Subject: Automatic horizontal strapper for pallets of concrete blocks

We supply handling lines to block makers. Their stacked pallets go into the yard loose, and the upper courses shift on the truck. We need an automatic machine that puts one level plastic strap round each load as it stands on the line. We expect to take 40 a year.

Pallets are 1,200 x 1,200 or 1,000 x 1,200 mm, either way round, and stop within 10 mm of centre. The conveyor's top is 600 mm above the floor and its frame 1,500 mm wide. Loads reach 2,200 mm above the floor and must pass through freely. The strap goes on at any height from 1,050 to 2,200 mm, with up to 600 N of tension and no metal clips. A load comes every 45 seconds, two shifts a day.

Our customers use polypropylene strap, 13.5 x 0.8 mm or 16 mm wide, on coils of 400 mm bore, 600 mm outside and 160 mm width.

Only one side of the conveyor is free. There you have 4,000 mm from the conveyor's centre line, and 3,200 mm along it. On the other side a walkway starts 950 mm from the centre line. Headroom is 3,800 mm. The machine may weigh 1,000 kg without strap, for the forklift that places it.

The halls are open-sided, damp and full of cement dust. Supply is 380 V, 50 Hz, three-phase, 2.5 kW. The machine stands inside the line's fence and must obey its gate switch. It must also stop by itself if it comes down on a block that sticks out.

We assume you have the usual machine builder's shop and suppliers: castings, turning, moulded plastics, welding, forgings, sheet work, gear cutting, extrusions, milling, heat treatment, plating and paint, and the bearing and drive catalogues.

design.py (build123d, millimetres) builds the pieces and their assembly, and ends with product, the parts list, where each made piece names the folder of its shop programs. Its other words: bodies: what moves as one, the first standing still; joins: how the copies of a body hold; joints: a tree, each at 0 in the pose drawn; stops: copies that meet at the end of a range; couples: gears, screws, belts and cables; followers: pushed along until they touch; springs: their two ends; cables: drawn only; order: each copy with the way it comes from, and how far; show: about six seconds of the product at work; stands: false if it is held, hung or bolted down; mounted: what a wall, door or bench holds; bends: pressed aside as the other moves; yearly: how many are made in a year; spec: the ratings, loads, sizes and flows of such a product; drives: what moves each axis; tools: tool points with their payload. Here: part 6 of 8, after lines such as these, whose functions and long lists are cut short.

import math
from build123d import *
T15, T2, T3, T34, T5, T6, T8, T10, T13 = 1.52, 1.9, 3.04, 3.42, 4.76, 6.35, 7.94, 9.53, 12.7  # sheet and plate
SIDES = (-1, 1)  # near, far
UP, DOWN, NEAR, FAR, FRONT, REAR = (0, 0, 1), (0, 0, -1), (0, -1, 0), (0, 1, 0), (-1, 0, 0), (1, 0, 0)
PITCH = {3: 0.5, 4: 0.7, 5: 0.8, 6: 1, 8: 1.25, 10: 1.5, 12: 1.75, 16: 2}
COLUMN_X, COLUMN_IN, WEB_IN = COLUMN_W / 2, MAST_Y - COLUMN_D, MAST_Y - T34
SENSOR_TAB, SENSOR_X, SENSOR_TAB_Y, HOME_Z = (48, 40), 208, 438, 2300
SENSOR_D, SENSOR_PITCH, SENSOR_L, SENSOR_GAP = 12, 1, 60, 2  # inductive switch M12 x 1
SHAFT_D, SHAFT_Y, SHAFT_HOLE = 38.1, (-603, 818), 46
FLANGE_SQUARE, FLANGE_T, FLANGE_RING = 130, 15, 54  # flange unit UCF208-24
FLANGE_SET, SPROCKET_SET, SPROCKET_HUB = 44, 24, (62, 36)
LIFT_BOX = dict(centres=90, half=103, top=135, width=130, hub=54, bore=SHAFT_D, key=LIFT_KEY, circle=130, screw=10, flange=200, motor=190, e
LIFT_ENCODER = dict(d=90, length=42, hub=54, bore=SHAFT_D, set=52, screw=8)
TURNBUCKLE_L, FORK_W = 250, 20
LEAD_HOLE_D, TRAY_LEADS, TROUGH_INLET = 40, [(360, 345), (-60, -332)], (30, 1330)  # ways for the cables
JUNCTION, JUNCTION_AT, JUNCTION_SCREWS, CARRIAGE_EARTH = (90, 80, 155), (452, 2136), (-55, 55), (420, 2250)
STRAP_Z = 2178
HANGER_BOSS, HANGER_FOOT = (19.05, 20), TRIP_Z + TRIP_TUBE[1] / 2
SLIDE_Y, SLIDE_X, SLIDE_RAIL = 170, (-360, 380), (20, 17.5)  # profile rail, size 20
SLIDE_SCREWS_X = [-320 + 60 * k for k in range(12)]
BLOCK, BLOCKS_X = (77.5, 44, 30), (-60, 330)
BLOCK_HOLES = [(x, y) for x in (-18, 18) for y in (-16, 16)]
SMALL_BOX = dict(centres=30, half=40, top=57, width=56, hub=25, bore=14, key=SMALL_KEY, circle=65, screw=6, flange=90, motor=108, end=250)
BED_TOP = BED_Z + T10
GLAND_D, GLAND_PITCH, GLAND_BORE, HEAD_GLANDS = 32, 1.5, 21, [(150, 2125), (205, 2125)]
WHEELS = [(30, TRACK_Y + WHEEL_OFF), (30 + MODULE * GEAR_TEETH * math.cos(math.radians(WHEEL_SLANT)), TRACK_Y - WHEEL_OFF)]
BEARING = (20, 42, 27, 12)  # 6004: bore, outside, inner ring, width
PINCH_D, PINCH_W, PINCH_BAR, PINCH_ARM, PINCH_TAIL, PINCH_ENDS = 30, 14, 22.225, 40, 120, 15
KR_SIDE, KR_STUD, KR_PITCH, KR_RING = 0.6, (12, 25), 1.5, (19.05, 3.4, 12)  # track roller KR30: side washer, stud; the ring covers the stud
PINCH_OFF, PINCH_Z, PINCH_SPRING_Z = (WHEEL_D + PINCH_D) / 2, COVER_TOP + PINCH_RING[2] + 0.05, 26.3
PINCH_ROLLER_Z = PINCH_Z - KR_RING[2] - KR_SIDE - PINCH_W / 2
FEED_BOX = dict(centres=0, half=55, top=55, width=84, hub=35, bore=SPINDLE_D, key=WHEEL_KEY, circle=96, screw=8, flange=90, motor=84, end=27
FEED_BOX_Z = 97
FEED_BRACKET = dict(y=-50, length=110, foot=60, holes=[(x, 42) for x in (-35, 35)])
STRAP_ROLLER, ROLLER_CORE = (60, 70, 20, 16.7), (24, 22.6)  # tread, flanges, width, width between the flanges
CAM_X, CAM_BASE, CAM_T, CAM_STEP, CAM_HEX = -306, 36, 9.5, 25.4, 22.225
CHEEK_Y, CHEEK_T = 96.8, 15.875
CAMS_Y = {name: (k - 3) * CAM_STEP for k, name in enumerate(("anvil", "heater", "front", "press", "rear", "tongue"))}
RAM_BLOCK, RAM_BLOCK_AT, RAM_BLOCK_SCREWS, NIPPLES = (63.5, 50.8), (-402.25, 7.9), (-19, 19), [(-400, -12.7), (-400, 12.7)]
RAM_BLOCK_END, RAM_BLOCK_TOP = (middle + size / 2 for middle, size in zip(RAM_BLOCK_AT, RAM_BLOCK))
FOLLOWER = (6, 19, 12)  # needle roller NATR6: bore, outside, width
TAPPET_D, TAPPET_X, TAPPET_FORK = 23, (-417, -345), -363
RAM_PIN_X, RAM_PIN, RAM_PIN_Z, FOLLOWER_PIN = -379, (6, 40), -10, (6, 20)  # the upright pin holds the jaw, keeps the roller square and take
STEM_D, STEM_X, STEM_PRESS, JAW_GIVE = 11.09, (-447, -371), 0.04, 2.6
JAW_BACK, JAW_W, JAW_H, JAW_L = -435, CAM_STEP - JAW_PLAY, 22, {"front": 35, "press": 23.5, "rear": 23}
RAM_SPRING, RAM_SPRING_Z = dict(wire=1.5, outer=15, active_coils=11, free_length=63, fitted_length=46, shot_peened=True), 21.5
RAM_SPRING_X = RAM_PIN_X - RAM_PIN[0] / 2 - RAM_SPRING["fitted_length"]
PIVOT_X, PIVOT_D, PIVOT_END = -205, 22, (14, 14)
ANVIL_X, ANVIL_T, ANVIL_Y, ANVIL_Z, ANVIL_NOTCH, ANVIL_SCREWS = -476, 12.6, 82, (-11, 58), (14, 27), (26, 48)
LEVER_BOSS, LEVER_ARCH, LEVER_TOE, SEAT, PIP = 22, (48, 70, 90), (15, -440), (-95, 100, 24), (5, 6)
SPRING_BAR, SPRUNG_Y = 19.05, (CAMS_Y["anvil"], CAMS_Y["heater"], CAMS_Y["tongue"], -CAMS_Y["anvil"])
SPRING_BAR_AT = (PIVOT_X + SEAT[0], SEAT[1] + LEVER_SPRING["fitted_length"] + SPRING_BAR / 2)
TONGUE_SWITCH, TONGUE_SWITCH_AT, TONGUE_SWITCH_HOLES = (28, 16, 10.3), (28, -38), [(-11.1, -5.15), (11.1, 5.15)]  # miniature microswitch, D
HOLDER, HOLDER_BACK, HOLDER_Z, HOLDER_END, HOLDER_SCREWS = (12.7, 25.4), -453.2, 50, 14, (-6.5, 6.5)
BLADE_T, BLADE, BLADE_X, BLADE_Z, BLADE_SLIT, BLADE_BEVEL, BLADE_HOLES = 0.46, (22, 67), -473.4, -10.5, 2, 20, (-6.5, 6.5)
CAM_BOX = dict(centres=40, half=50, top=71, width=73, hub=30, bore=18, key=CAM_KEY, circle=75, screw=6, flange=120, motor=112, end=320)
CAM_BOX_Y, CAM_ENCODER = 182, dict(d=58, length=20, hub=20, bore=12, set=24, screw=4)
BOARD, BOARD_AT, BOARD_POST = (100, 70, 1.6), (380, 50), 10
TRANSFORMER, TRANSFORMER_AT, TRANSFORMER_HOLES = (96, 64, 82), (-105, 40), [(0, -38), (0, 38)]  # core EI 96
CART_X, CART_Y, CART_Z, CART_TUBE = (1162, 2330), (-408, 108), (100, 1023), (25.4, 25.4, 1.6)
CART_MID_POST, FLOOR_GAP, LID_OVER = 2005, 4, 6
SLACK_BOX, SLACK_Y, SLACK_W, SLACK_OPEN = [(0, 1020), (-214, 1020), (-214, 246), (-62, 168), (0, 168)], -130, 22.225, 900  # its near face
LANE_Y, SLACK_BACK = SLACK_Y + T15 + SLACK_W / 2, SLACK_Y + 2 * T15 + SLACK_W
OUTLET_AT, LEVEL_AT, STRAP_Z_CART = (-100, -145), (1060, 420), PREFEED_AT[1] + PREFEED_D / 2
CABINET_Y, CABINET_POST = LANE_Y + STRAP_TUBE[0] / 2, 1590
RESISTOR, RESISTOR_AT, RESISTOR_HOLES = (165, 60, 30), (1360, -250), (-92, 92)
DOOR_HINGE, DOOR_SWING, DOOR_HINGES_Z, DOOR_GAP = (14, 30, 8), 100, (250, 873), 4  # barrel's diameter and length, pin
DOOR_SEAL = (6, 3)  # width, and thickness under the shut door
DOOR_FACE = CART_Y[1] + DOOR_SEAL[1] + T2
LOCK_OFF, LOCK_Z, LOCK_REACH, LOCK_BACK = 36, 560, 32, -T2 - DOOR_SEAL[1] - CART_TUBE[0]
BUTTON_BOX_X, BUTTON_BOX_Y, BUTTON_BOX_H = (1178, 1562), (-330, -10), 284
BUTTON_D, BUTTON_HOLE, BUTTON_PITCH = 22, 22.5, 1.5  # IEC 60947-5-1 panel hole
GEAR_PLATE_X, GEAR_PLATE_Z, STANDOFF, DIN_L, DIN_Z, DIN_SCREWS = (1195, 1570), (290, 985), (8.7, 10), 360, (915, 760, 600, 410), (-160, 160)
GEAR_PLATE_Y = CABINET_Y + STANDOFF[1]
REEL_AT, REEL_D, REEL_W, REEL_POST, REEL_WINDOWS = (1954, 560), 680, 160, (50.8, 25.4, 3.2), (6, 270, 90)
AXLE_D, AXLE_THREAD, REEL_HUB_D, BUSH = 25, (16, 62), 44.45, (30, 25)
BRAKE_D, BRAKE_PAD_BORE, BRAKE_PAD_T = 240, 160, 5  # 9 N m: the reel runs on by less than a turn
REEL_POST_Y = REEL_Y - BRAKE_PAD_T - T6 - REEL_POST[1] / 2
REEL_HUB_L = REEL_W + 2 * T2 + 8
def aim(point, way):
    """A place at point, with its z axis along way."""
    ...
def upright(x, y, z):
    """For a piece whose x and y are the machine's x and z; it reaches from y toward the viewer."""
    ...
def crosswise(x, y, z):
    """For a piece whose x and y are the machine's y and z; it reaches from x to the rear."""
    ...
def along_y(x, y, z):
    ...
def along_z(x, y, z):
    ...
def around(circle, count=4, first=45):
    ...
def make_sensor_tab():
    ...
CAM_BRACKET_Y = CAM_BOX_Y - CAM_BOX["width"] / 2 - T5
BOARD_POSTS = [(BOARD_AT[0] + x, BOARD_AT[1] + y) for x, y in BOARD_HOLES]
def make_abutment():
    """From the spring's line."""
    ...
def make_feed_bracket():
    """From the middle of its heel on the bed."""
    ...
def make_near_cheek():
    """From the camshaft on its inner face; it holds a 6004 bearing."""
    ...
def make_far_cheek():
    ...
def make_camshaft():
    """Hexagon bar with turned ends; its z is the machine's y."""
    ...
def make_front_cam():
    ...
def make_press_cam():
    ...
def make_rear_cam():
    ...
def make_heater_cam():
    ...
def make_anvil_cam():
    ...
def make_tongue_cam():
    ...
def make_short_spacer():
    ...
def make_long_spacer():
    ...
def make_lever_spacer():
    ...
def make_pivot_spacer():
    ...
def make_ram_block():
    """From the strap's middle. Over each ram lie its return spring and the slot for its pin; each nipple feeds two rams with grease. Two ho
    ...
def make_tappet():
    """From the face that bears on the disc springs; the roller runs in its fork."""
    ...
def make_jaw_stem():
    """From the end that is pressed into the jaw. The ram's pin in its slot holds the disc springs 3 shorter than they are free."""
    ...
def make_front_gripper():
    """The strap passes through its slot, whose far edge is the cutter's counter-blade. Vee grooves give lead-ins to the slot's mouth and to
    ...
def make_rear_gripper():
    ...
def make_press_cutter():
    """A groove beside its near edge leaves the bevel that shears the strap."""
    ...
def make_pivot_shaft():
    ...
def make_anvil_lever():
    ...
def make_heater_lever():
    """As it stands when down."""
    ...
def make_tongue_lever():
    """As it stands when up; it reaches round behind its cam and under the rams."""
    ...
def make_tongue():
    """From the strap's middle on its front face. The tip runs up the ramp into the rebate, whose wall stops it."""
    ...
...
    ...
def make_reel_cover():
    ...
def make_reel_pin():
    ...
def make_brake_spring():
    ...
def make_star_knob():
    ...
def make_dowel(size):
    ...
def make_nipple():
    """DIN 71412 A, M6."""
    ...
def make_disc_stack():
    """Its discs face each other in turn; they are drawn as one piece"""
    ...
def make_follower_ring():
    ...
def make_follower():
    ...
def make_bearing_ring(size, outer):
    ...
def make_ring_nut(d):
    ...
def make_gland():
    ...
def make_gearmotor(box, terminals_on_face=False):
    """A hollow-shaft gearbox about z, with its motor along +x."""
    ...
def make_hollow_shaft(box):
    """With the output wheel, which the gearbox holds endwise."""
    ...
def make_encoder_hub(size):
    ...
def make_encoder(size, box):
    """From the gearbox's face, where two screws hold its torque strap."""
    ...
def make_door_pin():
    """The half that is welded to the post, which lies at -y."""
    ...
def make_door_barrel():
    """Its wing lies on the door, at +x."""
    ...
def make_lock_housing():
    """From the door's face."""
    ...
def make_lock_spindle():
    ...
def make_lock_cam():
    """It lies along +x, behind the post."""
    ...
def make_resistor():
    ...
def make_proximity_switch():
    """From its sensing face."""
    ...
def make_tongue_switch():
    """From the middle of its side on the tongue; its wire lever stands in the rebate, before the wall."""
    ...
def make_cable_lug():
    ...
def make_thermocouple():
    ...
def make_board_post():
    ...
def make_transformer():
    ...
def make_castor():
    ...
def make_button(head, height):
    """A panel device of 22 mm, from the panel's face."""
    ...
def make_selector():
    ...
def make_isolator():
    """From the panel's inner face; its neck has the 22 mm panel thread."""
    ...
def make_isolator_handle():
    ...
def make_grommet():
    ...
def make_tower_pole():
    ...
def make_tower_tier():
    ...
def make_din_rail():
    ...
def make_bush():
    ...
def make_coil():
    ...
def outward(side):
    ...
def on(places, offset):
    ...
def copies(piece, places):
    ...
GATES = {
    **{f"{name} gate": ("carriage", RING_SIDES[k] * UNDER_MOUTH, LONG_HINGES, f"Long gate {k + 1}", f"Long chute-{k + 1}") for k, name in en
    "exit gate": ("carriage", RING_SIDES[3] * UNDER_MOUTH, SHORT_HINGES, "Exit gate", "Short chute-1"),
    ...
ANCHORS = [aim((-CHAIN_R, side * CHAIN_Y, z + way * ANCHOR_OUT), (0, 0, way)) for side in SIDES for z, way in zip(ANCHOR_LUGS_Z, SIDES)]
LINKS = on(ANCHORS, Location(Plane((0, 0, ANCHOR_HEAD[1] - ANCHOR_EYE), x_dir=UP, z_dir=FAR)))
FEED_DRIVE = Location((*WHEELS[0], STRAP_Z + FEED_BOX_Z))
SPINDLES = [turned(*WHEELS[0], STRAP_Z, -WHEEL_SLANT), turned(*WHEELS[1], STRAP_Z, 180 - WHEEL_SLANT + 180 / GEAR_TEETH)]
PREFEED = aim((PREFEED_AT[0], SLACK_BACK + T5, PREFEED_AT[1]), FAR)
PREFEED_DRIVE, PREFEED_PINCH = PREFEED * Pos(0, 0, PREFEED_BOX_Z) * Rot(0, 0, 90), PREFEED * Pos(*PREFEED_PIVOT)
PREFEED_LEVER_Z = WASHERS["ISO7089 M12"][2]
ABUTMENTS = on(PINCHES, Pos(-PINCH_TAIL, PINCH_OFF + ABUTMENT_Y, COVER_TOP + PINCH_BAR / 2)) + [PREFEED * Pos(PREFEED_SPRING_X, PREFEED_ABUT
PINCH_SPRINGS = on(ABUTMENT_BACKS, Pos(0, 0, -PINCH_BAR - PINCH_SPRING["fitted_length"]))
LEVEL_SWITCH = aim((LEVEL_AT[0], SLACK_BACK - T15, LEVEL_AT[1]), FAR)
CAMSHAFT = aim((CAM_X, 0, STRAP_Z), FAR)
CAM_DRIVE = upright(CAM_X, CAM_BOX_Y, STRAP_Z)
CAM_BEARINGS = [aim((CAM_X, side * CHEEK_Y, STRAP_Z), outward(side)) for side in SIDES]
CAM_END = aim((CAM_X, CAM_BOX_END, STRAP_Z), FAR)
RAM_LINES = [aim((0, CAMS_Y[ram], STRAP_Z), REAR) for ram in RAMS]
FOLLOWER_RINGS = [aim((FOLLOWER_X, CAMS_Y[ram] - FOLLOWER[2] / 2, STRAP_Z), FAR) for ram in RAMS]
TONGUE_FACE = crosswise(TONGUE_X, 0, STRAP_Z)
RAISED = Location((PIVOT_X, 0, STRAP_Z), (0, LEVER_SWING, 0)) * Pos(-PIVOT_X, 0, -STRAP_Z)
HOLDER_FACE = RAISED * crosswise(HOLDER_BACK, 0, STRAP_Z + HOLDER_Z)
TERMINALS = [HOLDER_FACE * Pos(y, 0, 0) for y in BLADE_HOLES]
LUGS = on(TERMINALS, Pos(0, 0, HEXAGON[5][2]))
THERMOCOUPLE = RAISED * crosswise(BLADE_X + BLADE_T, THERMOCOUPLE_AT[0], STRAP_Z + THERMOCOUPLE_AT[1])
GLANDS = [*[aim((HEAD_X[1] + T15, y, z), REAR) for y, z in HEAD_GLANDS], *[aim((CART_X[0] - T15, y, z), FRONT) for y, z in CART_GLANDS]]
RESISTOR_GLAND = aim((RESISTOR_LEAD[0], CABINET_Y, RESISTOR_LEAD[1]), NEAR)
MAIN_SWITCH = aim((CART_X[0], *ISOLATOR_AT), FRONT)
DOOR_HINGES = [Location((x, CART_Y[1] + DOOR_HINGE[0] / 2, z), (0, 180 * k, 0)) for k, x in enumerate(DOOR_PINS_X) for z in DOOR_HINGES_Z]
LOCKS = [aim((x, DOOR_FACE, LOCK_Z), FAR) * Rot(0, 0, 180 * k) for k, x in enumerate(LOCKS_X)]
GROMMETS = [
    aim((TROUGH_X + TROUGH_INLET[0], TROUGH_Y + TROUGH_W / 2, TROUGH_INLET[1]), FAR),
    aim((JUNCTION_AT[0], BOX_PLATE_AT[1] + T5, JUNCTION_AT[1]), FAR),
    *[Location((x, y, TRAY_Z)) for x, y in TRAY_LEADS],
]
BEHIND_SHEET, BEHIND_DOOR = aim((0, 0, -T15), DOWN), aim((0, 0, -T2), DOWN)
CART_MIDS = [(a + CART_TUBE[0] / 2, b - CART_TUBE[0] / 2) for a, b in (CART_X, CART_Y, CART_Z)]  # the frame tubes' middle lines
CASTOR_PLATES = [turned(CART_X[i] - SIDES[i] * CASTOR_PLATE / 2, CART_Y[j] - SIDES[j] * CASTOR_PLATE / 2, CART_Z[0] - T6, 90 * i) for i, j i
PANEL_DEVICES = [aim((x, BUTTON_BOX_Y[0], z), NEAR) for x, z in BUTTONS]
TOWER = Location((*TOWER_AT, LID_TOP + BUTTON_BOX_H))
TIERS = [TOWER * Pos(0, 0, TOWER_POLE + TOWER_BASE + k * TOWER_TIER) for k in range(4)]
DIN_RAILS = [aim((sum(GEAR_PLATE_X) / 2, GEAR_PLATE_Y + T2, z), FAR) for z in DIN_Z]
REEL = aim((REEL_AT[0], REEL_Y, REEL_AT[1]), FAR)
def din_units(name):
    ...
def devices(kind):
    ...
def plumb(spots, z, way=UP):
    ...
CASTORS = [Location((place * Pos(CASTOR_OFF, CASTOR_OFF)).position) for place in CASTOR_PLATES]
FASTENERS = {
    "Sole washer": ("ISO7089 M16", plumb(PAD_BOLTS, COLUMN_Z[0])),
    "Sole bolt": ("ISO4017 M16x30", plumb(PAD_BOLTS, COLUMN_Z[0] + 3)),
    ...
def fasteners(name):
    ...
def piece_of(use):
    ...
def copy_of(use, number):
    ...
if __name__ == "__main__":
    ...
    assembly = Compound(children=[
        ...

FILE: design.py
        *copies(make_abutment(), ABUTMENTS),  # Abutment
        *copies(make_pinch_spring(), PINCH_SPRINGS),  # Pinch spring
        FEED_DRIVE * make_gearmotor(FEED_BOX, True),  # Feed motor-1
        SPINDLES[0] * Pos(0, 0, FEED_BOX_Z) * make_hollow_shaft(FEED_BOX),  # Feed output-1
        Location((WHEELS[0][0], FEED_BRACKET["y"], BED_TOP)) * make_feed_bracket(),  # Feed bracket-1
        upright(CAM_X, -CHEEK_Y, STRAP_Z) * make_near_cheek(),  # Near cheek-1
        upright(CAM_X, CHEEK_Y, STRAP_Z) * make_far_cheek(),  # Far cheek-1
        *copies(make_bearing_ring(BEARING, True), CAM_BEARINGS),  # Cam outer ring
        *copies(make_bearing_ring(BEARING, False), CAM_BEARINGS),  # Cam inner ring
        CAMSHAFT * make_camshaft(),  # Camshaft-1
        upright(CAM_X, CAMS_Y["anvil"], STRAP_Z) * make_anvil_cam(),  # Anvil cam-1
        upright(CAM_X, CAMS_Y["front"], STRAP_Z) * make_front_cam(),  # Front cam-1
        upright(CAM_X, CAMS_Y["press"], STRAP_Z) * make_press_cam(),  # Press cam-1
        upright(CAM_X, CAMS_Y["rear"], STRAP_Z) * make_rear_cam(),  # Rear cam-1
        upright(CAM_X, CAMS_Y["heater"], STRAP_Z) * make_heater_cam(),  # Heater cam-1
        upright(CAM_X, CAMS_Y["tongue"], STRAP_Z) * make_tongue_cam(),  # Tongue cam-1
        *copies(make_short_spacer(), [upright(CAM_X, n * CAM_STEP - CAM_T / 2 - 0.1, STRAP_Z) for n in range(-3, 3)]),  # Short spacer
        *copies(make_lever_spacer(), [upright(PIVOT_X, n * CAM_STEP - CAM_T / 2 - 0.1, STRAP_Z) for n in (-3, -2, 3, 4)]),  # Lever spacer
        upright(CAM_X, 4 * CAM_STEP - CAM_T / 2 - 0.1, STRAP_Z) * make_long_spacer(),  # Long spacer-1
        upright(PIVOT_X, CAMS_Y["tongue"] - CAM_T / 2 - 0.1, STRAP_Z) * make_pivot_spacer(),  # Pivot spacer-1
        Location((0, 0, STRAP_Z)) * make_ram_block(),  # Ram block-1
        *copies(make_nipple(), plumb(NIPPLES, STRAP_Z + RAM_BLOCK_TOP)),  # Grease nipple
        *copies(make_tappet(), on(RAM_LINES, Pos(0, 0, TAPPET_X[0]))),  # Tappet
        *copies(make_follower(), FOLLOWER_RINGS),  # Cam roller
        *copies(make_follower_ring(), FOLLOWER_RINGS),  # Cam roller ring
        *copies(make_dowel(FOLLOWER_PIN), on(FOLLOWER_RINGS, Pos(0, 0, (FOLLOWER[2] - FOLLOWER_PIN[1]) / 2))),  # Roller pin
        *copies(make_dowel(RAM_PIN), on(RAM_LINES, aim((0, RAM_PIN_Z, RAM_PIN_X), FAR))),  # Ram pin
        *copies(make_jaw_stem(), on(RAM_LINES, Pos(0, 0, STEM_X[0]))),  # Jaw stem
        *copies(make_disc_stack(), on(RAM_LINES, Pos(0, 0, JAW_BACK))),  # Disc spring stack
        *copies(make_ram_spring(), on(RAM_LINES, Pos(0, RAM_SPRING_Z, RAM_SPRING_X))),  # Ram spring
        Location((JAW_BACK, CAMS_Y["front"], STRAP_Z)) * make_front_gripper(),  # Front gripper-1
        Location((JAW_BACK, CAMS_Y["press"], STRAP_Z)) * make_press_cutter(),  # Press cutter-1
        Location((JAW_BACK, CAMS_Y["rear"], STRAP_Z)) * make_rear_gripper(),  # Rear gripper-1
        aim((PIVOT_X, 0, STRAP_Z), FAR) * make_pivot_shaft(),  # Pivot shaft-1
        *copies(make_anvil_lever(), [upright(PIVOT_X, -side * CAMS_Y["anvil"], STRAP_Z) for side in SIDES]),  # Anvil lever
        crosswise(ANVIL_X, 0, STRAP_Z) * make_anvil(),  # Anvil-1
        RAISED * upright(PIVOT_X, CAMS_Y["heater"], STRAP_Z) * make_heater_lever(),  # Heater lever-1
        HOLDER_FACE * make_blade_holder(),  # Blade holder-1
        *copies(make_blade_terminal(), on(TERMINALS, Pos(0, 0, -HOLDER[0]))),  # Blade terminal
        *copies(make_cable_lug(), LUGS),  # Cable lug
        THERMOCOUPLE * make_thermocouple(),  # Thermocouple-1
        RAISED * crosswise(BLADE_X, 0, STRAP_Z + BLADE_Z) * make_heater_blade(),  # Heater blade-1
        upright(PIVOT_X, CAMS_Y["tongue"], STRAP_Z) * make_tongue_lever(),  # Tongue lever-1
        TONGUE_FACE * make_tongue(),  # Tongue-1
        TONGUE_FACE * Pos(*TONGUE_SWITCH_AT) * make_tongue_switch(),  # Tongue switch-1
        along_y(SPRING_BAR_AT[0], 0, STRAP_Z + SPRING_BAR_AT[1]) * make_spring_bar(),  # Spring bar-1
        *copies(make_lever_spring(), plumb([(SPRING_BAR_AT[0], y) for y in SPRUNG_Y], STRAP_Z + SEAT[1])),  # Lever spring
        CAM_END * make_encoder(CAM_ENCODER, CAM_BOX),  # Cam encoder-1
        CAM_END * make_encoder_hub(CAM_ENCODER),  # Cam encoder hub-1
        CAM_DRIVE * make_gearmotor(CAM_BOX),  # Cam motor-1
        CAM_DRIVE * make_hollow_shaft(CAM_BOX),  # Cam output-1
        Location((CAM_X, CAM_BRACKET_Y, BED_TOP)) * make_cam_bracket(),  # Cam bracket-1
        *copies(make_board_post(), plumb(BOARD_POSTS, BED_TOP)),  # Board post
        Location((*BOARD_AT, BED_TOP + BOARD_POST)) * make_head_board(),  # Head board-1
        Location((*TRANSFORMER_AT, BED_TOP)) * make_transformer(),  # Transformer-1
        *copies(make_gland(), [*GLANDS, RESISTOR_GLAND]),  # Gland
        *copies(make_ring_nut(GLAND_D), [*on(GLANDS, BEHIND_SHEET), RESISTOR_GLAND * BEHIND_DOOR]),  # Gland nut
        *copies(make_grommet(), GROMMETS),  # Grommet
        *copies(make_cart_rail(), [Location((CART_X[0], CART_MIDS[1][j], CART_MIDS[2][k])) for j, k in ((0, 0), (1, 0), (1, 1))]),  # Cart rail
        Location((CART_X[0], CART_MIDS[1][0], CART_MIDS[2][1])) * make_door_rail(),  # Door rail-1
        *copies(make_cart_post(), [along_z(x, CART_MIDS[1][j], CART_DECK) for x, j in ((CART_MIDS[0][0], 0), (CART_MIDS[0][0], 1), (CART_MIDS[0][1], 1), (CABINET_POST, 1))]),  # Cart post
        *copies(make_door_post(), [along_z(x, CART_MIDS[1][0], CART_DECK) for x in (CART_MID_POST, CART_MIDS[0][1])]),  # Door post
        *copies(make_cart_cross(), [along_y(CART_MIDS[0][0], CART_Y[0] + CART_TUBE[0], z) for z in CART_MIDS[2]]),  # Cart cross
        *copies(make_end_cross(), [along_y(CART_MIDS[0][1], CART_Y[0] + CART_TUBE[0], z) for z in CART_MIDS[2]]),  # End cross
        *copies(make_reel_cross(), [along_y(REEL_AT[0], CART_Y[0] + CART_TUBE[0], z) for z in CART_MIDS[2]]),  # Reel cross
        Location(Plane((REEL_AT[0], REEL_POST_Y, CART_DECK), x_dir=UP, z_dir=FAR)) * make_reel_post(),  # Reel post-1
        *copies(make_castor_plate(), CASTOR_PLATES),  # Castor plate
        *copies(make_castor(), CASTORS),  # Castor
        upright(CART_X[0], CART_Y[0], CART_Z[0]) * make_cart_side(),  # Cart side-1
        upright(CART_X[0], CART_Y[0], CART_Z[0]) * make_cart_sill(),  # Cart sill-1
        upright(CART_X[0], CART_Y[0], CART_Z[0]) * make_cart_door(),  # Cart door-1
        upright(DOOR_X[0][0], DOOR_FACE, CART_Z[0] + DOOR_GAP) * make_cabinet_door(),  # Cabinet door-1
        upright(DOOR_X[1][0], DOOR_FACE, CART_Z[0] + DOOR_GAP) * make_reel_door(),  # Reel door-1
        upright(sum(DOOR_X[0]) / 2, CART_Y[1] + DOOR_SEAL[1], sum(CART_Z) / 2) * make_cabinet_seal(),  # Cabinet seal-1
        upright(sum(DOOR_X[1]) / 2, CART_Y[1] + DOOR_SEAL[1], sum(CART_Z) / 2) * make_reel_seal(),  # Reel seal-1
        *copies(make_door_pin(), DOOR_HINGES),  # Door pin
        *copies(make_door_barrel(), DOOR_HINGES),  # Door barrel
        *copies(make_lock_housing(), LOCKS),  # Lock housing
        *copies(make_lock_spindle(), LOCKS),  # Lock spindle
        *copies(make_lock_cam(), LOCKS),  # Lock cam
        upright(CART_X[0], CABINET_Y + T2, CART_DECK + T15) * make_cabinet_wall(),  # Cabinet wall-1
        crosswise(CABINET_POST - T2 / 2, CABINET_Y + T2, CART_DECK + T15) * make_partition(),  # Partition-1
        aim((CART_X[0] - T15, LANE_Y, STRAP_Z_CART), REAR) * make_strap_tube(),  # Strap tube-1
        Location((*RESISTOR_AT, CART_DECK + T15)) * make_resistor(),  # Braking resistor-1
        crosswise(CART_X[0] - T15, CART_Y[0], CART_Z[0]) * make_cart_front_end(),  # Cart front end-1
        crosswise(CART_X[1], CART_Y[0], CART_Z[0]) * make_cart_rear_end(),  # Cart rear end-1
        Location((CART_X[0], FLOOR_Y, CART_DECK)) * make_cart_floor(),  # Cart floor-1
        Location((CART_X[0] - LID_OVER, CART_Y[0] - LID_OVER, CART_Z[1])) * make_cart_lid(),  # Cart lid-1
        upright(CART_X[0] - T15, SLACK_Y + T15, 0) * make_slack_side(),  # Slack side-1
        upright(CART_X[0] - T15, SLACK_BACK, 0) * make_slack_back(),  # Slack back-1
        upright(CART_X[0] - T15, SLACK_BACK - T15, 0) * make_slack_edge(),  # Slack edge-1
        LEVEL_SWITCH * Pos(COLUMN_X - SENSOR_X, 0, T15) * make_sensor_tab(),  # Level tab-1
        LEVEL_SWITCH * make_proximity_switch(),  # Level switch-1
        PREFEED * make_pre_feed_plate(),  # Pre-feed plate-1
        PREFEED * Rot(0, 0, 90) * make_pre_feed_wheel(),  # Pre-feed wheel-1
        *copies(make_pre_feed_spacer(), [PREFEED * Pos(x, y) for x, y in around(SMALL_BOX["circle"])]),  # Pre-feed spacer
        PREFEED_DRIVE * make_gearmotor(SMALL_BOX, True),  # Pre-feed motor-1
        PREFEED_DRIVE * make_hollow_shaft(SMALL_BOX),  # Pre-feed output-1
        PREFEED_PINCH * make_pivot_tube(),  # Pivot tube-1
        PREFEED_PINCH * Pos(0, 0, PREFEED_LEVER_Z + PINCH_BAR / 2) * make_pre_feed_lever(),  # Pre-feed lever-1
        Location((BUTTON_BOX_X[0], BUTTON_BOX_Y[0], LID_TOP)) * make_button_box(),  # Button box-1
        upright(BUTTON_BOX_X[0], BUTTON_BOX_Y[1], LID_TOP) * make_button_box_back(),  # Button box back-1
        *copies(make_button_box_end(), [crosswise(x, BUTTON_BOX_Y[0], LID_TOP) for x in (BUTTON_BOX_X[0] - T15, BUTTON_BOX_X[1])]),  # Button box end
        *copies(make_box_foot(), plumb(BOX_FEET, LID_TOP)),  # Box foot
        *copies(make_button(27, 13), devices("Green lamp")),  # Green lamp
        *copies(make_button(27, 13), devices("Yellow lamp")),  # Yellow lamp
        *copies(make_button(27, 13), devices("White lamp")),  # White lamp
        *copies(make_button(27, 13), devices("Blue button")),  # Blue button
        *copies(make_button(36, 20), devices("Red button")),  # Red button
        *copies(make_selector(), devices("Selector")),  # Selector
        *copies(make_button(42, 22), devices("Start button")),  # Start button
        *copies(make_button(42, 22), devices("Stop button")),  # Stop button
        *copies(make_button(56, 30), devices("Emergency stop")),  # Emergency stop
        *copies(make_ring_nut(BUTTON_D), on([*PANEL_DEVICES, TOWER], BEHIND_SHEET) + on(LOCKS, BEHIND_DOOR)),  # Button nut
        TOWER * make_tower_pole(),  # Tower pole-1
        TIERS[0] * make_tower_tier(),  # Blue tier-1
        TIERS[1] * make_tower_tier(),  # Green tier-1
        TIERS[2] * make_tower_tier(),  # Amber tier-1
        TIERS[3] * make_tower_tier(),  # Red tier-1
        upright(GEAR_PLATE_X[0], GEAR_PLATE_Y + T2, GEAR_PLATE_Z[0]) * make_gear_plate(),  # Gear plate-1
        *copies(make_din_rail(), DIN_RAILS),  # DIN rail
        MAIN_SWITCH * make_isolator(),  # Isolator-1
        MAIN_SWITCH * Pos(0, 0, T15) * make_isolator_handle(),  # Isolator handle-1
        *din_units("Breaker"),  # Breaker
        *din_units("Panel terminals"),  # Panel terminals
        *din_units("Safety relay"),  # Safety relay
        *din_units("Power supply"),  # Power supply
        *din_units("Controller"),  # Controller
        *din_units("Heat controller"),  # Heat controller
        *din_units("Contactor"),  # Contactor
        *din_units("Cam breaker"),  # Cam breaker
        *din_units("Pre-feed breaker"),  # Pre-feed breaker
        *din_units("Mains terminals"),  # Mains terminals
        *din_units("Terminals"),  # Terminals
        *din_units("Servo drive"),  # Servo drive
        *din_units("Advance inverter"),  # Advance inverter
        *din_units("Inverter"),  # Inverter
        aim((REEL_AT[0], REEL_POST_Y - REEL_POST[1] / 2, REEL_AT[1]), FAR) * make_reel_axle(),  # Reel axle-1
        REEL * Pos(0, 0, -BRAKE_PAD_T - T6) * make_brake_plate(),  # Brake plate-1
        REEL * Pos(0, 0, -BRAKE_PAD_T) * make_brake_pad(),  # Brake pad-1
        REEL * make_reel_hub(),  # Reel hub-1
        *copies(make_bush(), [REEL, REEL * Pos(0, 0, REEL_HUB_L - BUSH[1])]),  # Reel bush
        REEL * make_reel_disc(),  # Reel disc-1
        REEL * Pos(0, 0, REEL_W + T2) * make_reel_cover(),  # Reel cover-1
        *copies(make_star_knob(), [REEL * Pos(x, y, REEL_W + 2 * T2) for x, y in REEL_PINS]),  # Star knob
        *copies(make_reel_pin(), [REEL * Pos(x, y, T2) for x, y in REEL_PINS]),  # Reel pin
        REEL * Pos(0, 0, T2) * make_coil(),  # Strap coil-1
        REEL * Pos(0, 0, REEL_HUB_L + 3) * make_brake_spring(),  # Brake spring-1
        *fasteners("Washer M16"),  # Washer M16
        *fasteners("Sole bolt"),  # Sole bolt
        *fasteners("Guide stud"),  # Guide stud
        *fasteners("Splice stud"),  # Splice stud
        *fasteners("Buffer screw"),  # Buffer screw
        *fasteners("Nut M8"),  # Nut M8
        *fasteners("Bolt M10x20"),  # Bolt M10x20
        *fasteners("Nut M10"),  # Nut M10
        *fasteners("Bolt M8x20"),  # Bolt M8x20
        *fasteners("Cap bolt"),  # Cap bolt
        *fasteners("Brace bolt"),  # Brace bolt
        *fasteners("Washer M12"),  # Washer M12
        *fasteners("Flange bolt"),  # Flange bolt
        *fasteners("Flange nut"),  # Flange nut
        *fasteners("Sprocket set screw"),  # Sprocket set screw
        *fasteners("Ring set screw"),  # Ring set screw
        *fasteners("Torque post bolt"),  # Torque post bolt
        *fasteners("Encoder bolt"),  # Encoder bolt
        *fasteners("Anchor lock nut"),  # Anchor lock nut
        *fasteners("Anchor nut"),  # Anchor nut
        *fasteners("End switch screw"),  # End switch screw
        *fasteners("Earth bolt"),  # Earth bolt
        *fasteners("Earth nut"),  # Earth nut
        *fasteners("Junction screw"),  # Junction screw
        *fasteners("Stay bolt"),  # Stay bolt
        *fasteners("Lock nut M10"),  # Lock nut M10
        *fasteners("Stay lock nut"),  # Stay lock nut
        *fasteners("Chute screw"),  # Chute screw
        *fasteners("Tip screw"),  # Tip screw
        *fasteners("Hinge screw"),  # Hinge screw
        *fasteners("Hanger rod"),  # Hanger rod
        *fasteners("Hanger washer"),  # Hanger washer
        *fasteners("Switch screw"),  # Switch screw
        *fasteners("Nut M5"),  # Nut M5
        *fasteners("Button screw M6x16"),  # Button screw M6x16
        *fasteners("Stop screw"),  # Stop screw
        *fasteners("Home screw"),  # Home screw
        *fasteners("Cap screw M8x20"),  # Cap screw M8x20
        *fasteners("Cap screw M6x16"),  # Cap screw M6x16
        *fasteners("Shaft washer"),  # Shaft washer
        *fasteners("Cap screw M5x12"),  # Cap screw M5x12
        *fasteners("Cap screw M5x16"),  # Cap screw M5x16
        *fasteners("Cap screw M6x25"),  # Cap screw M6x25
        *fasteners("Cap screw M8x25"),  # Cap screw M8x25
        *fasteners("Feed foot bolt"),  # Feed foot bolt
        *fasteners("Deck screw"),  # Deck screw
        *fasteners("Track screw"),  # Track screw
        *fasteners("Countersunk screw M6x40"),  # Countersunk screw M6x40
        *fasteners("Set screw M6x8"),  # Set screw M6x8
        *fasteners("Abutment screw"),  # Abutment screw
        *fasteners("Pinch stop screw"),  # Pinch stop screw
        *fasteners("Release rod"),  # Release rod
        *fasteners("Nut M6"),  # Nut M6
        *fasteners("Wide washer M6"),  # Wide washer M6
        *fasteners("Release nut"),  # Release nut
        *fasteners("Roller screw"),  # Roller screw
        *fasteners("Cam encoder screw"),  # Cam encoder screw
        *fasteners("Hub set screw"),  # Hub set screw
        *fasteners("Ram block screw"),  # Ram block screw
        *fasteners("Tongue screw"),  # Tongue screw
        *fasteners("Tongue switch screw"),  # Tongue switch screw
        *fasteners("Anvil screw"),  # Anvil screw
        *fasteners("Holder screw"),  # Holder screw
        *fasteners("Blade screw"),  # Blade screw
        *fasteners("Terminal nut"),  # Terminal nut
        *fasteners("Board screw"),  # Board screw
        *fasteners("Transformer screw"),  # Transformer screw
        *fasteners("Contact nut"),  # Contact nut
        *fasteners("Wall screw"),  # Wall screw
        *fasteners("Bumper screw"),  # Bumper screw
        *fasteners("Castor nut"),  # Castor nut
        *fasteners("Sheet screw"),  # Sheet screw
        *fasteners("Hood nut"),  # Hood nut
        *fasteners("Button screw M6x10"),  # Button screw M6x10
        *fasteners("Plate standoff"),  # Plate standoff
        *fasteners("Lock screw"),  # Lock screw
        *fasteners("Pre-feed stud"),  # Pre-feed stud
        *fasteners("Pre-feed box screw"),  # Pre-feed box screw
        *fasteners("Pre-feed lock nut"),  # Pre-feed lock nut
        *fasteners("Thrust washer"),  # Thrust washer
        *fasteners("Brake nut"),  # Brake nut
    ])


# ---------------------------------------------------------------- the pieces
GREY, YELLOW = "#dfe2da paint", "#ffc20a paint"
STEEL = "mild steel S235"
MADE = [
    (STEEL, GREY, "Base rail, Base tie, Floor beam, Anchor sleeve, Rear foot, Foot rib, Column pad, Low gusset, Column sole, Near lower column, Far lower column, Near upper column, Far upper column, Column gusset, Bearing backer, Column cap, Near sleeve, Far sleeve, Idler bracket, Buffer block, Top rail, Top tie, Top gusset, Brace, Cross member, Trough, Rung, Sensor tab, End plate, Torque pad, Torque post, Torque arm, Keeper"),
    ("structural steel S355", GREY, "Guide"),
    (STEEL, YELLOW, "Side plate, Roller stub, Tray, Tray side, Tray cross, Beam, Wing tube, Wing post, Arm pad, Wing web, Wing end, Shelf, Stay horn, Anchor web, Anchor lug, Drop bar, Box plate, Near arm, Far arm, Tip tube, Ring stub, Arm flange, Arm cap, Stay lug, Tip spacer, Hanger, Pilot hanger, Switch plate, Trip rail, Hanger boss, Trip cross, Trip inner rail, Trip link, Trip post, Trip bar, Advance bracket, Side wall, Front wall, Rear wall"),
    (STEEL, YELLOW, "Hood, Hood side, Front hood, Front hood side, Inlet tube, Inlet flange, Inlet plate, Shroud, Slack side, Slack back, Slack edge, Pre-feed plate"),
    (STEEL, GREY, "Cart rail, Door rail, Cart post, Door post, Cart cross, End cross, Reel cross, Reel post, Castor plate, Cart side, Cart sill, Cart door, Cabinet door, Reel door, Cabinet wall, Partition, Strap tube, Cart front end, Cart rear end, Cart floor, Cart lid, Gear plate, Reel axle, Brake plate, Reel hub, Reel disc, Reel cover, Reel pin"),
    (STEEL, "white paint", "Button box, Button box back, Button box end, Box foot"),
    (STEEL, "zinc steel", "Brace sleeve, Hanger sleeve, Stop dog, Home stop, Hood clip, Deck post, Pinch lever, Pre-feed lever, Pre-feed spacer, Pivot tube, Pinch ring, Roller ring, Abutment, Feed bracket, Cam bracket, Bearing spacer, Short spacer, Long spacer, Lever spacer, Pivot spacer, Spring bar"),
    ("steel C45", "blackened steel", "Idler pin, Idler bush, Rack, Pinion, Spur gear, Spindle housing, Drive spindle, Short spindle, Camshaft, Pivot shaft, Anvil lever, Heater lever, Tongue lever, Tongue"),
    ("alloy steel 42CrMo4", "blackened steel", "Chain anchor, Tappet, Jaw stem"),
    ("steel C45", "zinc steel", "Cross shaft"),
    ("case-hardening steel 16MnCr5", "blackened steel", "Strap wheel, Pre-feed wheel, Anvil cam, Front cam, Press cam, Rear cam, Heater cam, Tongue cam"),
    ("tool steel O1", "blackened steel", "Front gripper, Press cutter, Rear gripper, Anvil"),
    ("cast iron", "blackened steel", "Ram block"),
    ("aluminium 6063-T6", YELLOW, "Long chute, Short chute, Entry chute, Chute corner"),
    ("aluminium 6061-T6", YELLOW, "Head bed"),
    ("aluminium 6061-T6", "aluminium", "Deck, Exit deck, Near cheek, Far cheek"),
    ("stainless steel 304", "stainless steel", "Feed cover, Track cover, Exit cover, Long gate, Exit gate, Entry gate, Nose gate, Corner gate, Corner lip"),
    ("stainless spring steel 301", "stainless steel", "Heater blade"),
    ("spring steel", "blackened steel", "Ram spring, Lever spring, Pinch spring, Brake spring"),
    ("acetal (POM)", "white plastic", "Outer guide, Inner guide, Exit guide, Bumper"),
    ("phenolic laminate", "#6b3f22 plastic", "Blade holder"),
    ("copper", "copper", "Blade terminal"),
    ("felt", "grey felt", "Brake pad"),
    ("FR4", "green plastic", "Head board"),
]


def thread(d, start, way, length, male=False, pitch=None):
    return {"male": male, "d": d, "pitch": pitch or PITCH[d], "from": list(start), "to": list(Vector(start) + Vector(way) * length)}


def unit(name, grams, finish="steel", material=STEEL, threads=()):
    return {"bought": name, "grams": grams, "finish": finish, "material": material, **({"threads": list(threads)} if threads else {})}

def gearmotor(name, box, grams, finish):
    holes = [thread(box["screw"], (x, y, side * box["width"] / 2), (0, 0, -side), 2 * box["screw"]) for side in SIDES for x, y in around(box["circle"])]
    return unit(name, grams, finish, "aluminium A380", holes)


def panel_device(name, colour, grams=45):
    return unit(name, grams, f"{colour} plastic", "PA6", [thread(BUTTON_D, (0, 0, 0), DOWN, 14, True, BUTTON_PITCH)])


def set_thread(z, outside, inside=SHAFT_D, d=8):
    return [thread(d, (0, outside / 2, z), NEAR, (outside - inside) / 2)]


def hub_thread(size):
    return set_thread(size["set"], size["hub"], size["bore"], size["screw"])


def thumb_screw(length):
    return unit(f"knurled thumb screw DIN 464 M5 x {length}", 15 + length // 7, "zinc steel", threads=[thread(5, (0, 0, 0), DOWN, length, True)])


LIFT_MOTOR = "brake motor 1.5 kW 380 V with worm gearbox size 90, 50:1"
ADVANCE_MOTOR = "brake motor 120 W 380 V with worm gearbox size 30, 30:1"
PREFEED_MOTOR = "motor 120 W 380 V with worm gearbox size 30, 5:1"
FEED_MOTOR = "servo motor 750 W with encoder and right-angle gearbox, 5:1"
CAM_MOTOR = "brake motor 250 W 380 V with worm gearbox size 40, 50:1"
FLANGE_UNIT, PULSE_ENCODER, IDLER_UNIT = "flange bearing unit UCF208-24", "hollow-shaft encoder 24 V, 1024 pulses", "idler sprocket 10A, 26 teeth, with sealed ball bearings"
SLIDE_UNIT, TRACK_ROLLER, TOWER_LIGHT = "profile rail guide size 20 with two wiped blocks", "stud track roller KR30, M12 x 1.5", "tower light 24 V 8 W, four tiers"
MAIN_ISOLATOR = "isolator switch, 3 poles, 380 V 25 A, with rotary handle"
LIMIT_SWITCH = "limit switch 24 V with roller lever, positive opening"
ANGLE_ENCODER, NEEDLE_ROLLER = "absolute hollow-shaft encoder 24 V, bore 12, output 0 to 10 V", "sealed needle track roller NATR6"
SPRING_HINGE, CONNECTING_LINK = "stainless spring hinge 40, shuts with 0.12 N m, stop at 30 degrees", "connecting link 10A with press-fit plate"
GUIDE_ROLLER, WELD_HINGE, QUARTER_TURN = "flanged guide roller 60 x 20 with ball bearing", "weld-on hinge 14 x 70 with stop at 100 degrees", "quarter-turn lock 22 with detent, for a key"
TERMINAL_BLOCKS = unit("three-level terminal blocks with earth terminals, clip for DIN rail", 280, "grey plastic", "PA6 V0")
SENSOR_THREAD = [thread(SENSOR_D, (0, 0, 0), UP, SENSOR_L - 10, True, SENSOR_PITCH)]
PROXIMITY = unit("inductive proximity switch M12, 24 V, range 4", 40, "chrome", "brass C360", SENSOR_THREAD)
PHOTO_SWITCH = unit("photoelectric proximity switch M12, 24 V, adjustable range", 40, "chrome", "brass C360", SENSOR_THREAD)
BOUGHT = {
    "Lift motor": gearmotor(LIFT_MOTOR, LIFT_BOX, 32000, "#3a2580 paint"),
    "Lift output": unit(LIFT_MOTOR, 5000),
    "Advance motor": gearmotor(ADVANCE_MOTOR, SMALL_BOX, 5600, "#3a2580 paint"),
    "Advance output": unit(ADVANCE_MOTOR, 420),
    "Pre-feed motor": gearmotor(PREFEED_MOTOR, SMALL_BOX, 4800, "#3a2580 paint"),
    "Pre-feed output": unit(PREFEED_MOTOR, 420),
    "Feed motor": gearmotor(FEED_MOTOR, FEED_BOX, 5600, "black paint"),
    "Feed output": unit(FEED_MOTOR, 1200),
    "Cam motor": gearmotor(CAM_MOTOR, CAM_BOX, 8200, "#3a2580 paint"),
    "Cam output": unit(CAM_MOTOR, 850),
    "Encoder": unit(PULSE_ENCODER, 450, "black plastic", "aluminium A380"),
    "Encoder hub": unit(PULSE_ENCODER, 400, threads=hub_thread(LIFT_ENCODER)),
    "Cam encoder": unit(ANGLE_ENCODER, 140, "black plastic", "aluminium A380"),
    "Cam encoder hub": unit(ANGLE_ENCODER, 35, threads=hub_thread(CAM_ENCODER)),
    "Flange housing": unit(FLANGE_UNIT, 1500, "#1d2f55 paint", "cast iron"),
    "Flange ring": unit(FLANGE_UNIT, 420, threads=set_thread(FLANGE_SET, FLANGE_RING)),
    "Sprocket": unit("sprocket 10A, 26 hardened teeth, bore 38.1 with keyway", 1300, "blackened steel", "steel C45", set_thread(SPROCKET_SET, SPROCKET_HUB[0])),
    "Idler": unit(IDLER_UNIT, 1050, "blackened steel", "steel C45"),
    "Idler ring": unit(IDLER_UNIT, 130),
    "Chain": unit("roller chain 10A, 377 links", 6100, "blackened steel"),
    "Connecting link": unit(CONNECTING_LINK, 11, "blackened steel", "alloy steel 42CrMo4"),
    "Link plate": unit(CONNECTING_LINK, 5, "blackened steel", "alloy steel 42CrMo4"),
    "Shaft key": unit("key DIN 6885 A 10 x 8 x 36", 21),
    "Lift key": unit("key DIN 6885 A 10 x 8 x 100", 61),
    "Cam key": unit("key DIN 6885 A 6 x 6 x 40", 11),
    "Wheel key": unit("key DIN 6885 A 6 x 6 x 16", 4),
    "Small key": unit("key DIN 6885 A 5 x 5 x 30", 6),
    "Guide roller": unit("combined roller bearing 52.5 with M16 stud and adjustable side roller", 450, material="bearing steel 100Cr6", threads=[thread(16, (0, 0, 0), DOWN, 25, True)]),
    "Buffer": unit("rubber buffer 24 x 20 with M8 stud", 20, "black rubber", "rubber NR", [thread(8, (0, 0, 0), DOWN, 15, True)]),
    "Lift switch": PROXIMITY,
    "Advance switch": PROXIMITY,
    "Switch nut": unit("lock nut M12 x 1", 5, "chrome", "brass C360", [thread(SENSOR_D, (0, 0, 0), UP, 6, False, SENSOR_PITCH)]),
    "Strap switch": PHOTO_SWITCH,
    "Level switch": PHOTO_SWITCH,
    "Trip switch": unit(LIMIT_SWITCH, 190, "white plastic", "PBT-GF30"),
    "Trip lever": unit(LIMIT_SWITCH, 45, "zinc steel"),
    "End switch": unit(LIMIT_SWITCH, 190, "white plastic", "PBT-GF30"),
    "End lever": unit(LIMIT_SWITCH, 45, "zinc steel"),
    "Tongue switch": unit("miniature microswitch 24 V with wire lever", 8, "black plastic", "PBT-GF30"),
    "Hinge base": unit(SPRING_HINGE, 16, "stainless steel", "stainless steel 304"),
    "Hinge leaf": unit(SPRING_HINGE, 14, "stainless steel", "stainless steel 304"),
    "Contact switch": unit("panel-mount plunger switch 24 V, M12", 60, "black plastic", "PBT-GF30", [thread(12, (0, 0, 0), UP, 14, True)]),
    "Junction box": unit("terminal box with 54 terminals and membrane entries", 600, "light grey plastic", "aluminium A380", [thread(6, (0, z, 0), UP, 10) for z in JUNCTION_SCREWS]),
    "Turnbuckle": unit("turnbuckle M10 with fork", 380, "zinc steel", threads=[thread(10, (TURNBUCKLE_L, 0, 0), FRONT, 60)]),
    "Stay": unit("coated wire rope stay 9 with M10 and fork terminals", 550, "#3f9a35 plastic", threads=[thread(10, (TURNBUCKLE_L - 35, 0, 0), REAR, 60, True)]),
    "Slide rail": unit(SLIDE_UNIT, 1640, threads=[thread(6, (x - SLIDE_X[0], 0, 0), UP, 11) for x in SLIDE_SCREWS_X]),
    "Slide block": unit(SLIDE_UNIT, 300, threads=[thread(5, (x, y, BLOCK[2]), DOWN, 7.5) for x, y in BLOCK_HOLES]),
    "Spindle outer ring": {"bought": "BEARING 6004"},
    "Spindle inner ring": {"bought": "BEARING 6004"},
    "Cam outer ring": {"bought": "BEARING 6004"},
    "Cam inner ring": {"bought": "BEARING 6004"},
    "Pinch stud": unit(TRACK_ROLLER, 45, threads=[thread(KR_STUD[0], (0, 0, PINCH_Z - PINCH_ROLLER_Z), UP, KR_STUD[1] - KR_RING[2], True, KR_PITCH)]),
    "Pinch roller": unit(TRACK_ROLLER, 50),
    "Cam roller": unit(NEEDLE_ROLLER, 15, material="bearing steel 100Cr6"),
    "Cam roller ring": unit(NEEDLE_ROLLER, 5, material="bearing steel 100Cr6"),
    "Roller pin": unit("hardened dowel pin ISO 8734 6 x 20", 4, material="bearing steel 100Cr6"),
    "Ram pin": unit("hardened dowel pin ISO 8734 6 x 40", 9, material="bearing steel 100Cr6"),
    "Disc spring stack": unit("12 disc springs DIN 2093 A 22.5, stacked in turn", 35, "blackened steel", "spring steel"),
    "Grease nipple": unit("grease nipple DIN 71412 A M6", 3, "zinc steel", threads=[thread(6, (0, 0, 0), DOWN, 5.5, True)]),
    "Pinion bush": unit("flanged bush 12 x 18 x 12", 15, "bronze", "sintered bronze"),
    "Strap roller": unit(GUIDE_ROLLER, 60, "white plastic", "acetal (POM)"),
    "Roller core": unit(GUIDE_ROLLER, 85, threads=[thread(8, (0, 0, 0), UP, ROLLER_CORE[1])]),
    "Hood screw": thumb_screw(10),
    "Cover screw": thumb_screw(30),
    "Star knob": unit("star knob DIN 6336 40 with M8 x 16 stud", 28, "black plastic", "PA6-GF30", [thread(8, (0, 0, 0), DOWN, 16, True)]),
    "Cable lug": unit("ring cable lug M5 for 10 mm2", 6, "copper", "copper"),
    "Thermocouple": unit("weld-pad thermocouple, type K", 0.3, "stainless steel", "stainless steel 304"),
    "Shoulder screw": unit("shoulder screw ISO 7379 10 x 50", 45, "blackened steel", threads=[thread(8, (0, 0, 0), DOWN, 13, True)]),
    "Board post": unit("spacer M3 x 10, male and female", 2, "brass", "brass C360", [thread(3, (0, 0, 0), DOWN, 6, True), thread(3, (0, 0, BOARD_POST), DOWN, 7)]),
    "Transformer": unit("heater transformer 380 V to 1.7 V, 125 VA, with thermal fuse", 2200, "dark grey paint"),
    "Gland": unit("cable gland M32 with an insert for its cables", 32, "black plastic", "PA6", [thread(GLAND_D, (0, 0, 0), DOWN, 10, True, GLAND_PITCH)]),
    "Gland nut": unit("gland locknut M32", 6, "black plastic", "PA6", [thread(GLAND_D, (0, 0, 0), UP, 6, False, GLAND_PITCH)]),
    "Castor": unit("swivel castor 70 with M12 stem and brake", 520, "zinc steel", threads=[thread(12, (0, 0, 0), UP, 20, True)]),
    "Green lamp": panel_device("pilot lamp 22 mm, 24 V, green", "#1f9a55"),
    "Yellow lamp": panel_device("pilot lamp 22 mm, 24 V, yellow", "#f5c518"),
    "White lamp": panel_device("pilot lamp 22 mm, 24 V, white", "white"),
    "Blue button": panel_device("push button switch 22 mm, 24 V, blue", "#1c3f8f"),
    "Red button": panel_device("push button switch 22 mm, 24 V, red", "#e5333f"),
    "Selector": panel_device("selector switch 22 mm, 24 V", "#3a3128"),
    "Start button": panel_device("mushroom button switch 22 mm, 24 V, green", "#3fb27a"),
    "Stop button": panel_device("mushroom button switch 22 mm, 24 V, amber", "#f59a10"),
    "Emergency stop": panel_device("emergency stop switch 22 mm, two channels", "#d8200f", 80),
    "Button nut": unit("ring nut M22", 3, "black plastic", "PA6", [thread(BUTTON_D, (0, 0, 0), UP, 6, False, BUTTON_PITCH)]),
    "Tower pole": panel_device(TOWER_LIGHT, "#d9ddd0", 350),
    **{f"{name} tier": unit(TOWER_LIGHT, 60, f"{colour} plastic", "PC") for name, colour in (("Blue", "#2a2078"), ("Green", "#3fae25"), ("Amber", "#ff7a14"), ("Red", "#ee3b30"))},
    "DIN rail": unit("DIN rail 35 x 7.5", 110, "zinc steel"),
    "Isolator": unit(MAIN_ISOLATOR, 250, "light grey plastic", "PA6 V0", [thread(BUTTON_D, (0, 0, 0), UP, 12, True, BUTTON_PITCH)]),
    "Isolator handle": unit(MAIN_ISOLATOR, 50, "#d8200f plastic", "PA6 V0", [thread(BUTTON_D, (0, 0, 0), UP, 12, False, BUTTON_PITCH)]),
    "Grommet": unit(f"push-in rubber grommet for a {LEAD_HOLE_D} hole", 4, "black rubber", "rubber CR"),
    "Breaker": unit("circuit breaker, 3 poles, 380 V 16 A, clip for DIN rail", 330, "white plastic", "PA6 V0"),
    "Cam breaker": unit("motor circuit breaker 380 V 0.63 to 1 A, clip for DIN rail", 260, "dark grey plastic", "PA6 V0"),
    "Pre-feed breaker": unit("motor circuit breaker 380 V 0.4 to 0.63 A, clip for DIN rail", 260, "dark grey plastic", "PA6 V0"),
    "Power supply": unit("power supply 380 V to 24 V, 240 W, with fuse, clip for DIN rail", 1000, "aluminium", "aluminium 5052-H32"),
    "Safety relay": unit("safety relay 24 V, two channels, six contacts and feedback loop, clip for DIN rail", 320, "yellow plastic", "PA6 V0"),
    "Terminals": TERMINAL_BLOCKS,
    "Panel terminals": TERMINAL_BLOCKS,
    "Mains terminals": unit("terminal blocks 380 V 32 A: three phases and two earth terminals, clip for DIN rail", 90, "grey plastic", "PA6 V0"),
    "Heat controller": unit("temperature controller 24 V for type K, with thermostat, cut-out and solid-state relay 380 V, clip for DIN rail", 300, "dark grey plastic", "PC-ABS V0"),
    "Controller": unit("PLC 24 V, 32 inputs, 2 analogue inputs, 16 outputs, clip for DIN rail", 650, "dark grey plastic", "PC-ABS V0"),
    "Contactor": unit("contactor 380 V 18 A, coil 24 V, with mirror contact, clip for DIN rail", 380, "dark grey plastic", "PA6 V0"),
    "Inverter": unit("inverter 380 V 1.5 kW with brake chopper, brake output and safe torque off, clip for DIN rail", 1600, "black plastic", "PC-ABS V0"),
    "Advance inverter": unit("inverter 380 V 0.37 kW with brake output and safe torque off, clip for DIN rail", 900, "black plastic", "PC-ABS V0"),
    "Braking resistor": unit("braking resistor 300 ohm 300 W in an aluminium case, with thermal switch", 550, "aluminium", "aluminium 6063-T6"),
    "Door pin": unit(WELD_HINGE, 55, GREY),
    "Door barrel": unit(WELD_HINGE, 40, GREY),
    "Lock housing": unit(QUARTER_TURN, 45, "chrome", "zinc", [thread(BUTTON_D, (0, 0, 0), DOWN, 14, True, BUTTON_PITCH)]),
    "Lock spindle": unit(QUARTER_TURN, 35, "chrome", "zinc", [thread(5, (0, 0, LOCK_BACK - 3.8), UP, 12)]),
    "Lock cam": unit("cam 32 for a quarter-turn lock", 18, "zinc steel"),
    "Cabinet seal": unit("self-adhesive cellular rubber strip 6 x 4, 2.6 m", 7, "black rubber", "rubber CR"),
    "Reel seal": unit("self-adhesive cellular rubber strip 6 x 4, 3.3 m", 9, "black rubber", "rubber CR"),
    "Servo drive": unit("servo drive 380 V 750 W with safe torque off, clip for DIN rail", 1400, "black plastic", "PC-ABS V0"),
    "Reel bush": unit("plain bush 25 x 30 x 25", 42, "bronze", "phosphor bronze"),
    "Strap coil": {**unit("coil of polypropylene strap 13.5 x 0.8, core 400", 12000, "#f3e58a plastic", "PP"), "prop": True},
}
PIECES = {name: {"folder": name.lower().replace(" ", "_").replace("-", "_"), "material": material, "finish": finish} for material, finish, names in MADE for name in names.split(", ")}
PIECES |= BOUGHT | {piece_of(name): {"bought": standard} | ({"material": STEEL, "finish": "zinc steel"} if standard.startswith("washer") else {}) for name, (standard, _) in FASTENERS.items()}
PIECES["Level tab"] = PIECES["Sensor tab"] | {"finish": YELLOW}
PIECES["Terminal nut"] |= {"material": "brass C360", "finish": "brass"}
PIECES["Heater blade"]["flexible"] = True
PIECES["Hanger boss"]["threads"] = [thread(10, (0, 0, 0), UP, HANGER_BOSS[1])]
JAWS = ("Front gripper", "Press cutter", "Rear gripper")


# ---------------------------------------------------------------- order of assembly
def listed(text):
    """Names and numbers from a list such as "Brace 1 2, Rung 1-4, Trough"."""
    out = []
    for item in text.split(", "):
        name = item.rstrip("0123456789- ")
        spans = [[int(n) for n in span.split("-")] for span in item[len(name):].split()] or [[1]]
        out += [(name, n) for span in spans for n in range(span[0], span[-1] + 1)]
    return out


def named(text):
    return [name if name.startswith("@") else copy_of(name, n) for name, n in listed(text)]


def together(text, way, travel):
    return [{"put": named(text), "from": [round(v, 4) for v in way], "travel": travel}]


def in_turn(text, way, travel):
    return [{"put": [copy], "from": [round(v, 4) for v in way], "travel": travel} for copy in named(text)]


def first(text):
    return [{"put": named(text)}]


def group(name, *steps):
    return [{"group": name, "steps": sum(steps, [])}]


def by_way(text, *moves):
    """moves: the way from its place outward."""
    return [{"put": named(text), "path": [[round(v, 3) for v in move] for move in moves]}]


def drive_in(text, *further):
    """Steps for fasteners, each along its own axis; a bare name means all of its copies. further: the moves that bring them there."""
    steps = []
    for item in text.split(", "):
        ways = {}
        for name, number in listed(f"{item} 1-{len(FASTENERS[item][1])}" if item in FASTENERS else item):
            standard, places = FASTENERS[name]
            ways.setdefault(tuple(round(v, 4) + 0 for v in places[number - 1].z_axis.direction), []).append(copy_of(name, number))
        length = float(standard.rpartition("x")[2]) if standard[:3] in ("ISO", "ROD", "TAP") and "x" in standard else 38 if further else 22
        for way, batch in ways.items():
            steps.append({"put": batch} | ({"path": [[v * (length + 2) for v in way], *map(list, further)]} if further else {"from": list(way), "travel": length + 2}))
    return steps


def pair(n):
    return f"{2 * n - 1} {2 * n}"


def lower_column(k, side, name):
    n = k + 1
    return (first(f"Column sole {n}") + in_turn(f"{name} lower column", UP, 100) + in_turn(f"Column gusset {pair(n)}", UP, 100) + in_turn(f"Bearing backer {n}", outward(-side), 150)
            + (in_turn("Rung 1-4, Trough, End plate 1", REAR, 150) + in_turn("Torque pad, Torque post", FAR, 80) + drive_in("Earth bolt 2", (0, 400, 0)) + in_turn("Earth nut 2", REAR, 80) if side > 0 else []))


def guide_steps(k, side, name):
    n = k + 1
    return (group(f"{name} guide", first(f"Guide {n}"), drive_in(f"Guide stud {8 * k + 1}-{8 * n}, Splice stud {4 * k + 1}-{4 * n}"), in_turn(f"Buffer block {2 * n - 1}", outward(-side), 40),
                  drive_in(f"Buffer screw {pair(2 * n - 1)}"), in_turn(f"Buffer {2 * n - 1}", UP, 20))
            + in_turn(f"@{name} guide", outward(-side), 150) + drive_in(f"Guide nut {8 * k + 1}-{8 * k + 4}"))


def upper_column(k, side, name):
    """The carriage is in its guides by now: the upper buffer shuts it in, and the column goes on over the guide's studs."""
    n, splice = k + 1, f"{12 * k + 1}-{12 * k + 12} {8 * k + 25}-{8 * k + 32}"
    return (group(f"{name} buffer", first(f"Buffer block {2 * n}"), in_turn(f"Buffer {2 * n}", DOWN, 20)) + in_turn(f"@{name} buffer", UP, 200) + drive_in(f"Buffer screw {pair(2 * n)}")
            + group(f"{name} head", first(f"{name} upper column"), in_turn(f"Column cap {n}", UP, 50), in_turn("Sensor tab, End plate 2", REAR, 60) if side > 0 else [])
            + in_turn(f"@{name} head", outward(side), 400) + drive_in(f"Guide nut {8 * k + 5}-{8 * k + 8}") + in_turn(f"{name} sleeve", outward(side), 110)
            + drive_in(f"Splice bolt {splice}") + drive_in(f"Splice nut {splice}", *out_of_column(side, 400)) + drive_in(f"Guide nut {4 * k + 17}-{4 * k + 20}"))


def anchor_steps(k):
    n, way = k + 1, ANCHORS[k].z_axis.direction
    across = LINKS[k].z_axis.direction
    return (group(f"anchor{'ABCD'[k]}", first(f"Chain anchor {n}"), in_turn(f"Anchor lock nut {n}", -way, 90), in_turn(f"Connecting link {n}", -across, 25), in_turn(f"Link plate {n}", across, 10))
            + in_turn(f"@anchor{'ABCD'[k]}", way, 90) + by_way(f"Anchor nut {n}", -45 * way, (0, 100 * SIDES[k // 2], 0)))


def gate_steps(*names):
    steps = []
    for name in names:
        n, label = list(GATES).index(name) + 1, f"gate{'ABCDEFGHIJK'[list(GATES).index(name)]}"
        sheet, _, lip = GATES[name][3].partition(", ")
        steps += group(label, first(sheet), in_turn(lip, UP, 30) if lip else [], *[together(f"Hinge base {h}, Hinge leaf {h}", UP, 40) for h in (2 * n - 1, 2 * n)])
        steps += in_turn(f"@{label}", DOWN, 50) + drive_in(f"Hinge screw {4 * n - 3}-{4 * n}")
    return steps


def pinch_steps(n, lever, way):
    return first(lever) + in_turn(f"Roller ring {n}", way, 15) + together(f"Pinch stud {n}, Pinch roller {n}", way, 30)


def door_steps(k, door):
    n = k + 1
    return (group(door.lower(), first(door), in_turn(door.replace("door", "seal"), NEAR, 10), *[together(f"Door pin {h}, Door barrel {h}", FAR, 20) for h in (2 * n - 1, 2 * n)], together(f"Lock housing {n}, Lock spindle {n}", FAR, 40),
                  in_turn(f"Button nut {18 + n}, Lock cam {n}", NEAR, 40), drive_in(f"Lock screw {n}"))
            + by_way(f"@{door.lower()}", (10 * SIDES[k], 0, 0), (0, 100, 0)))
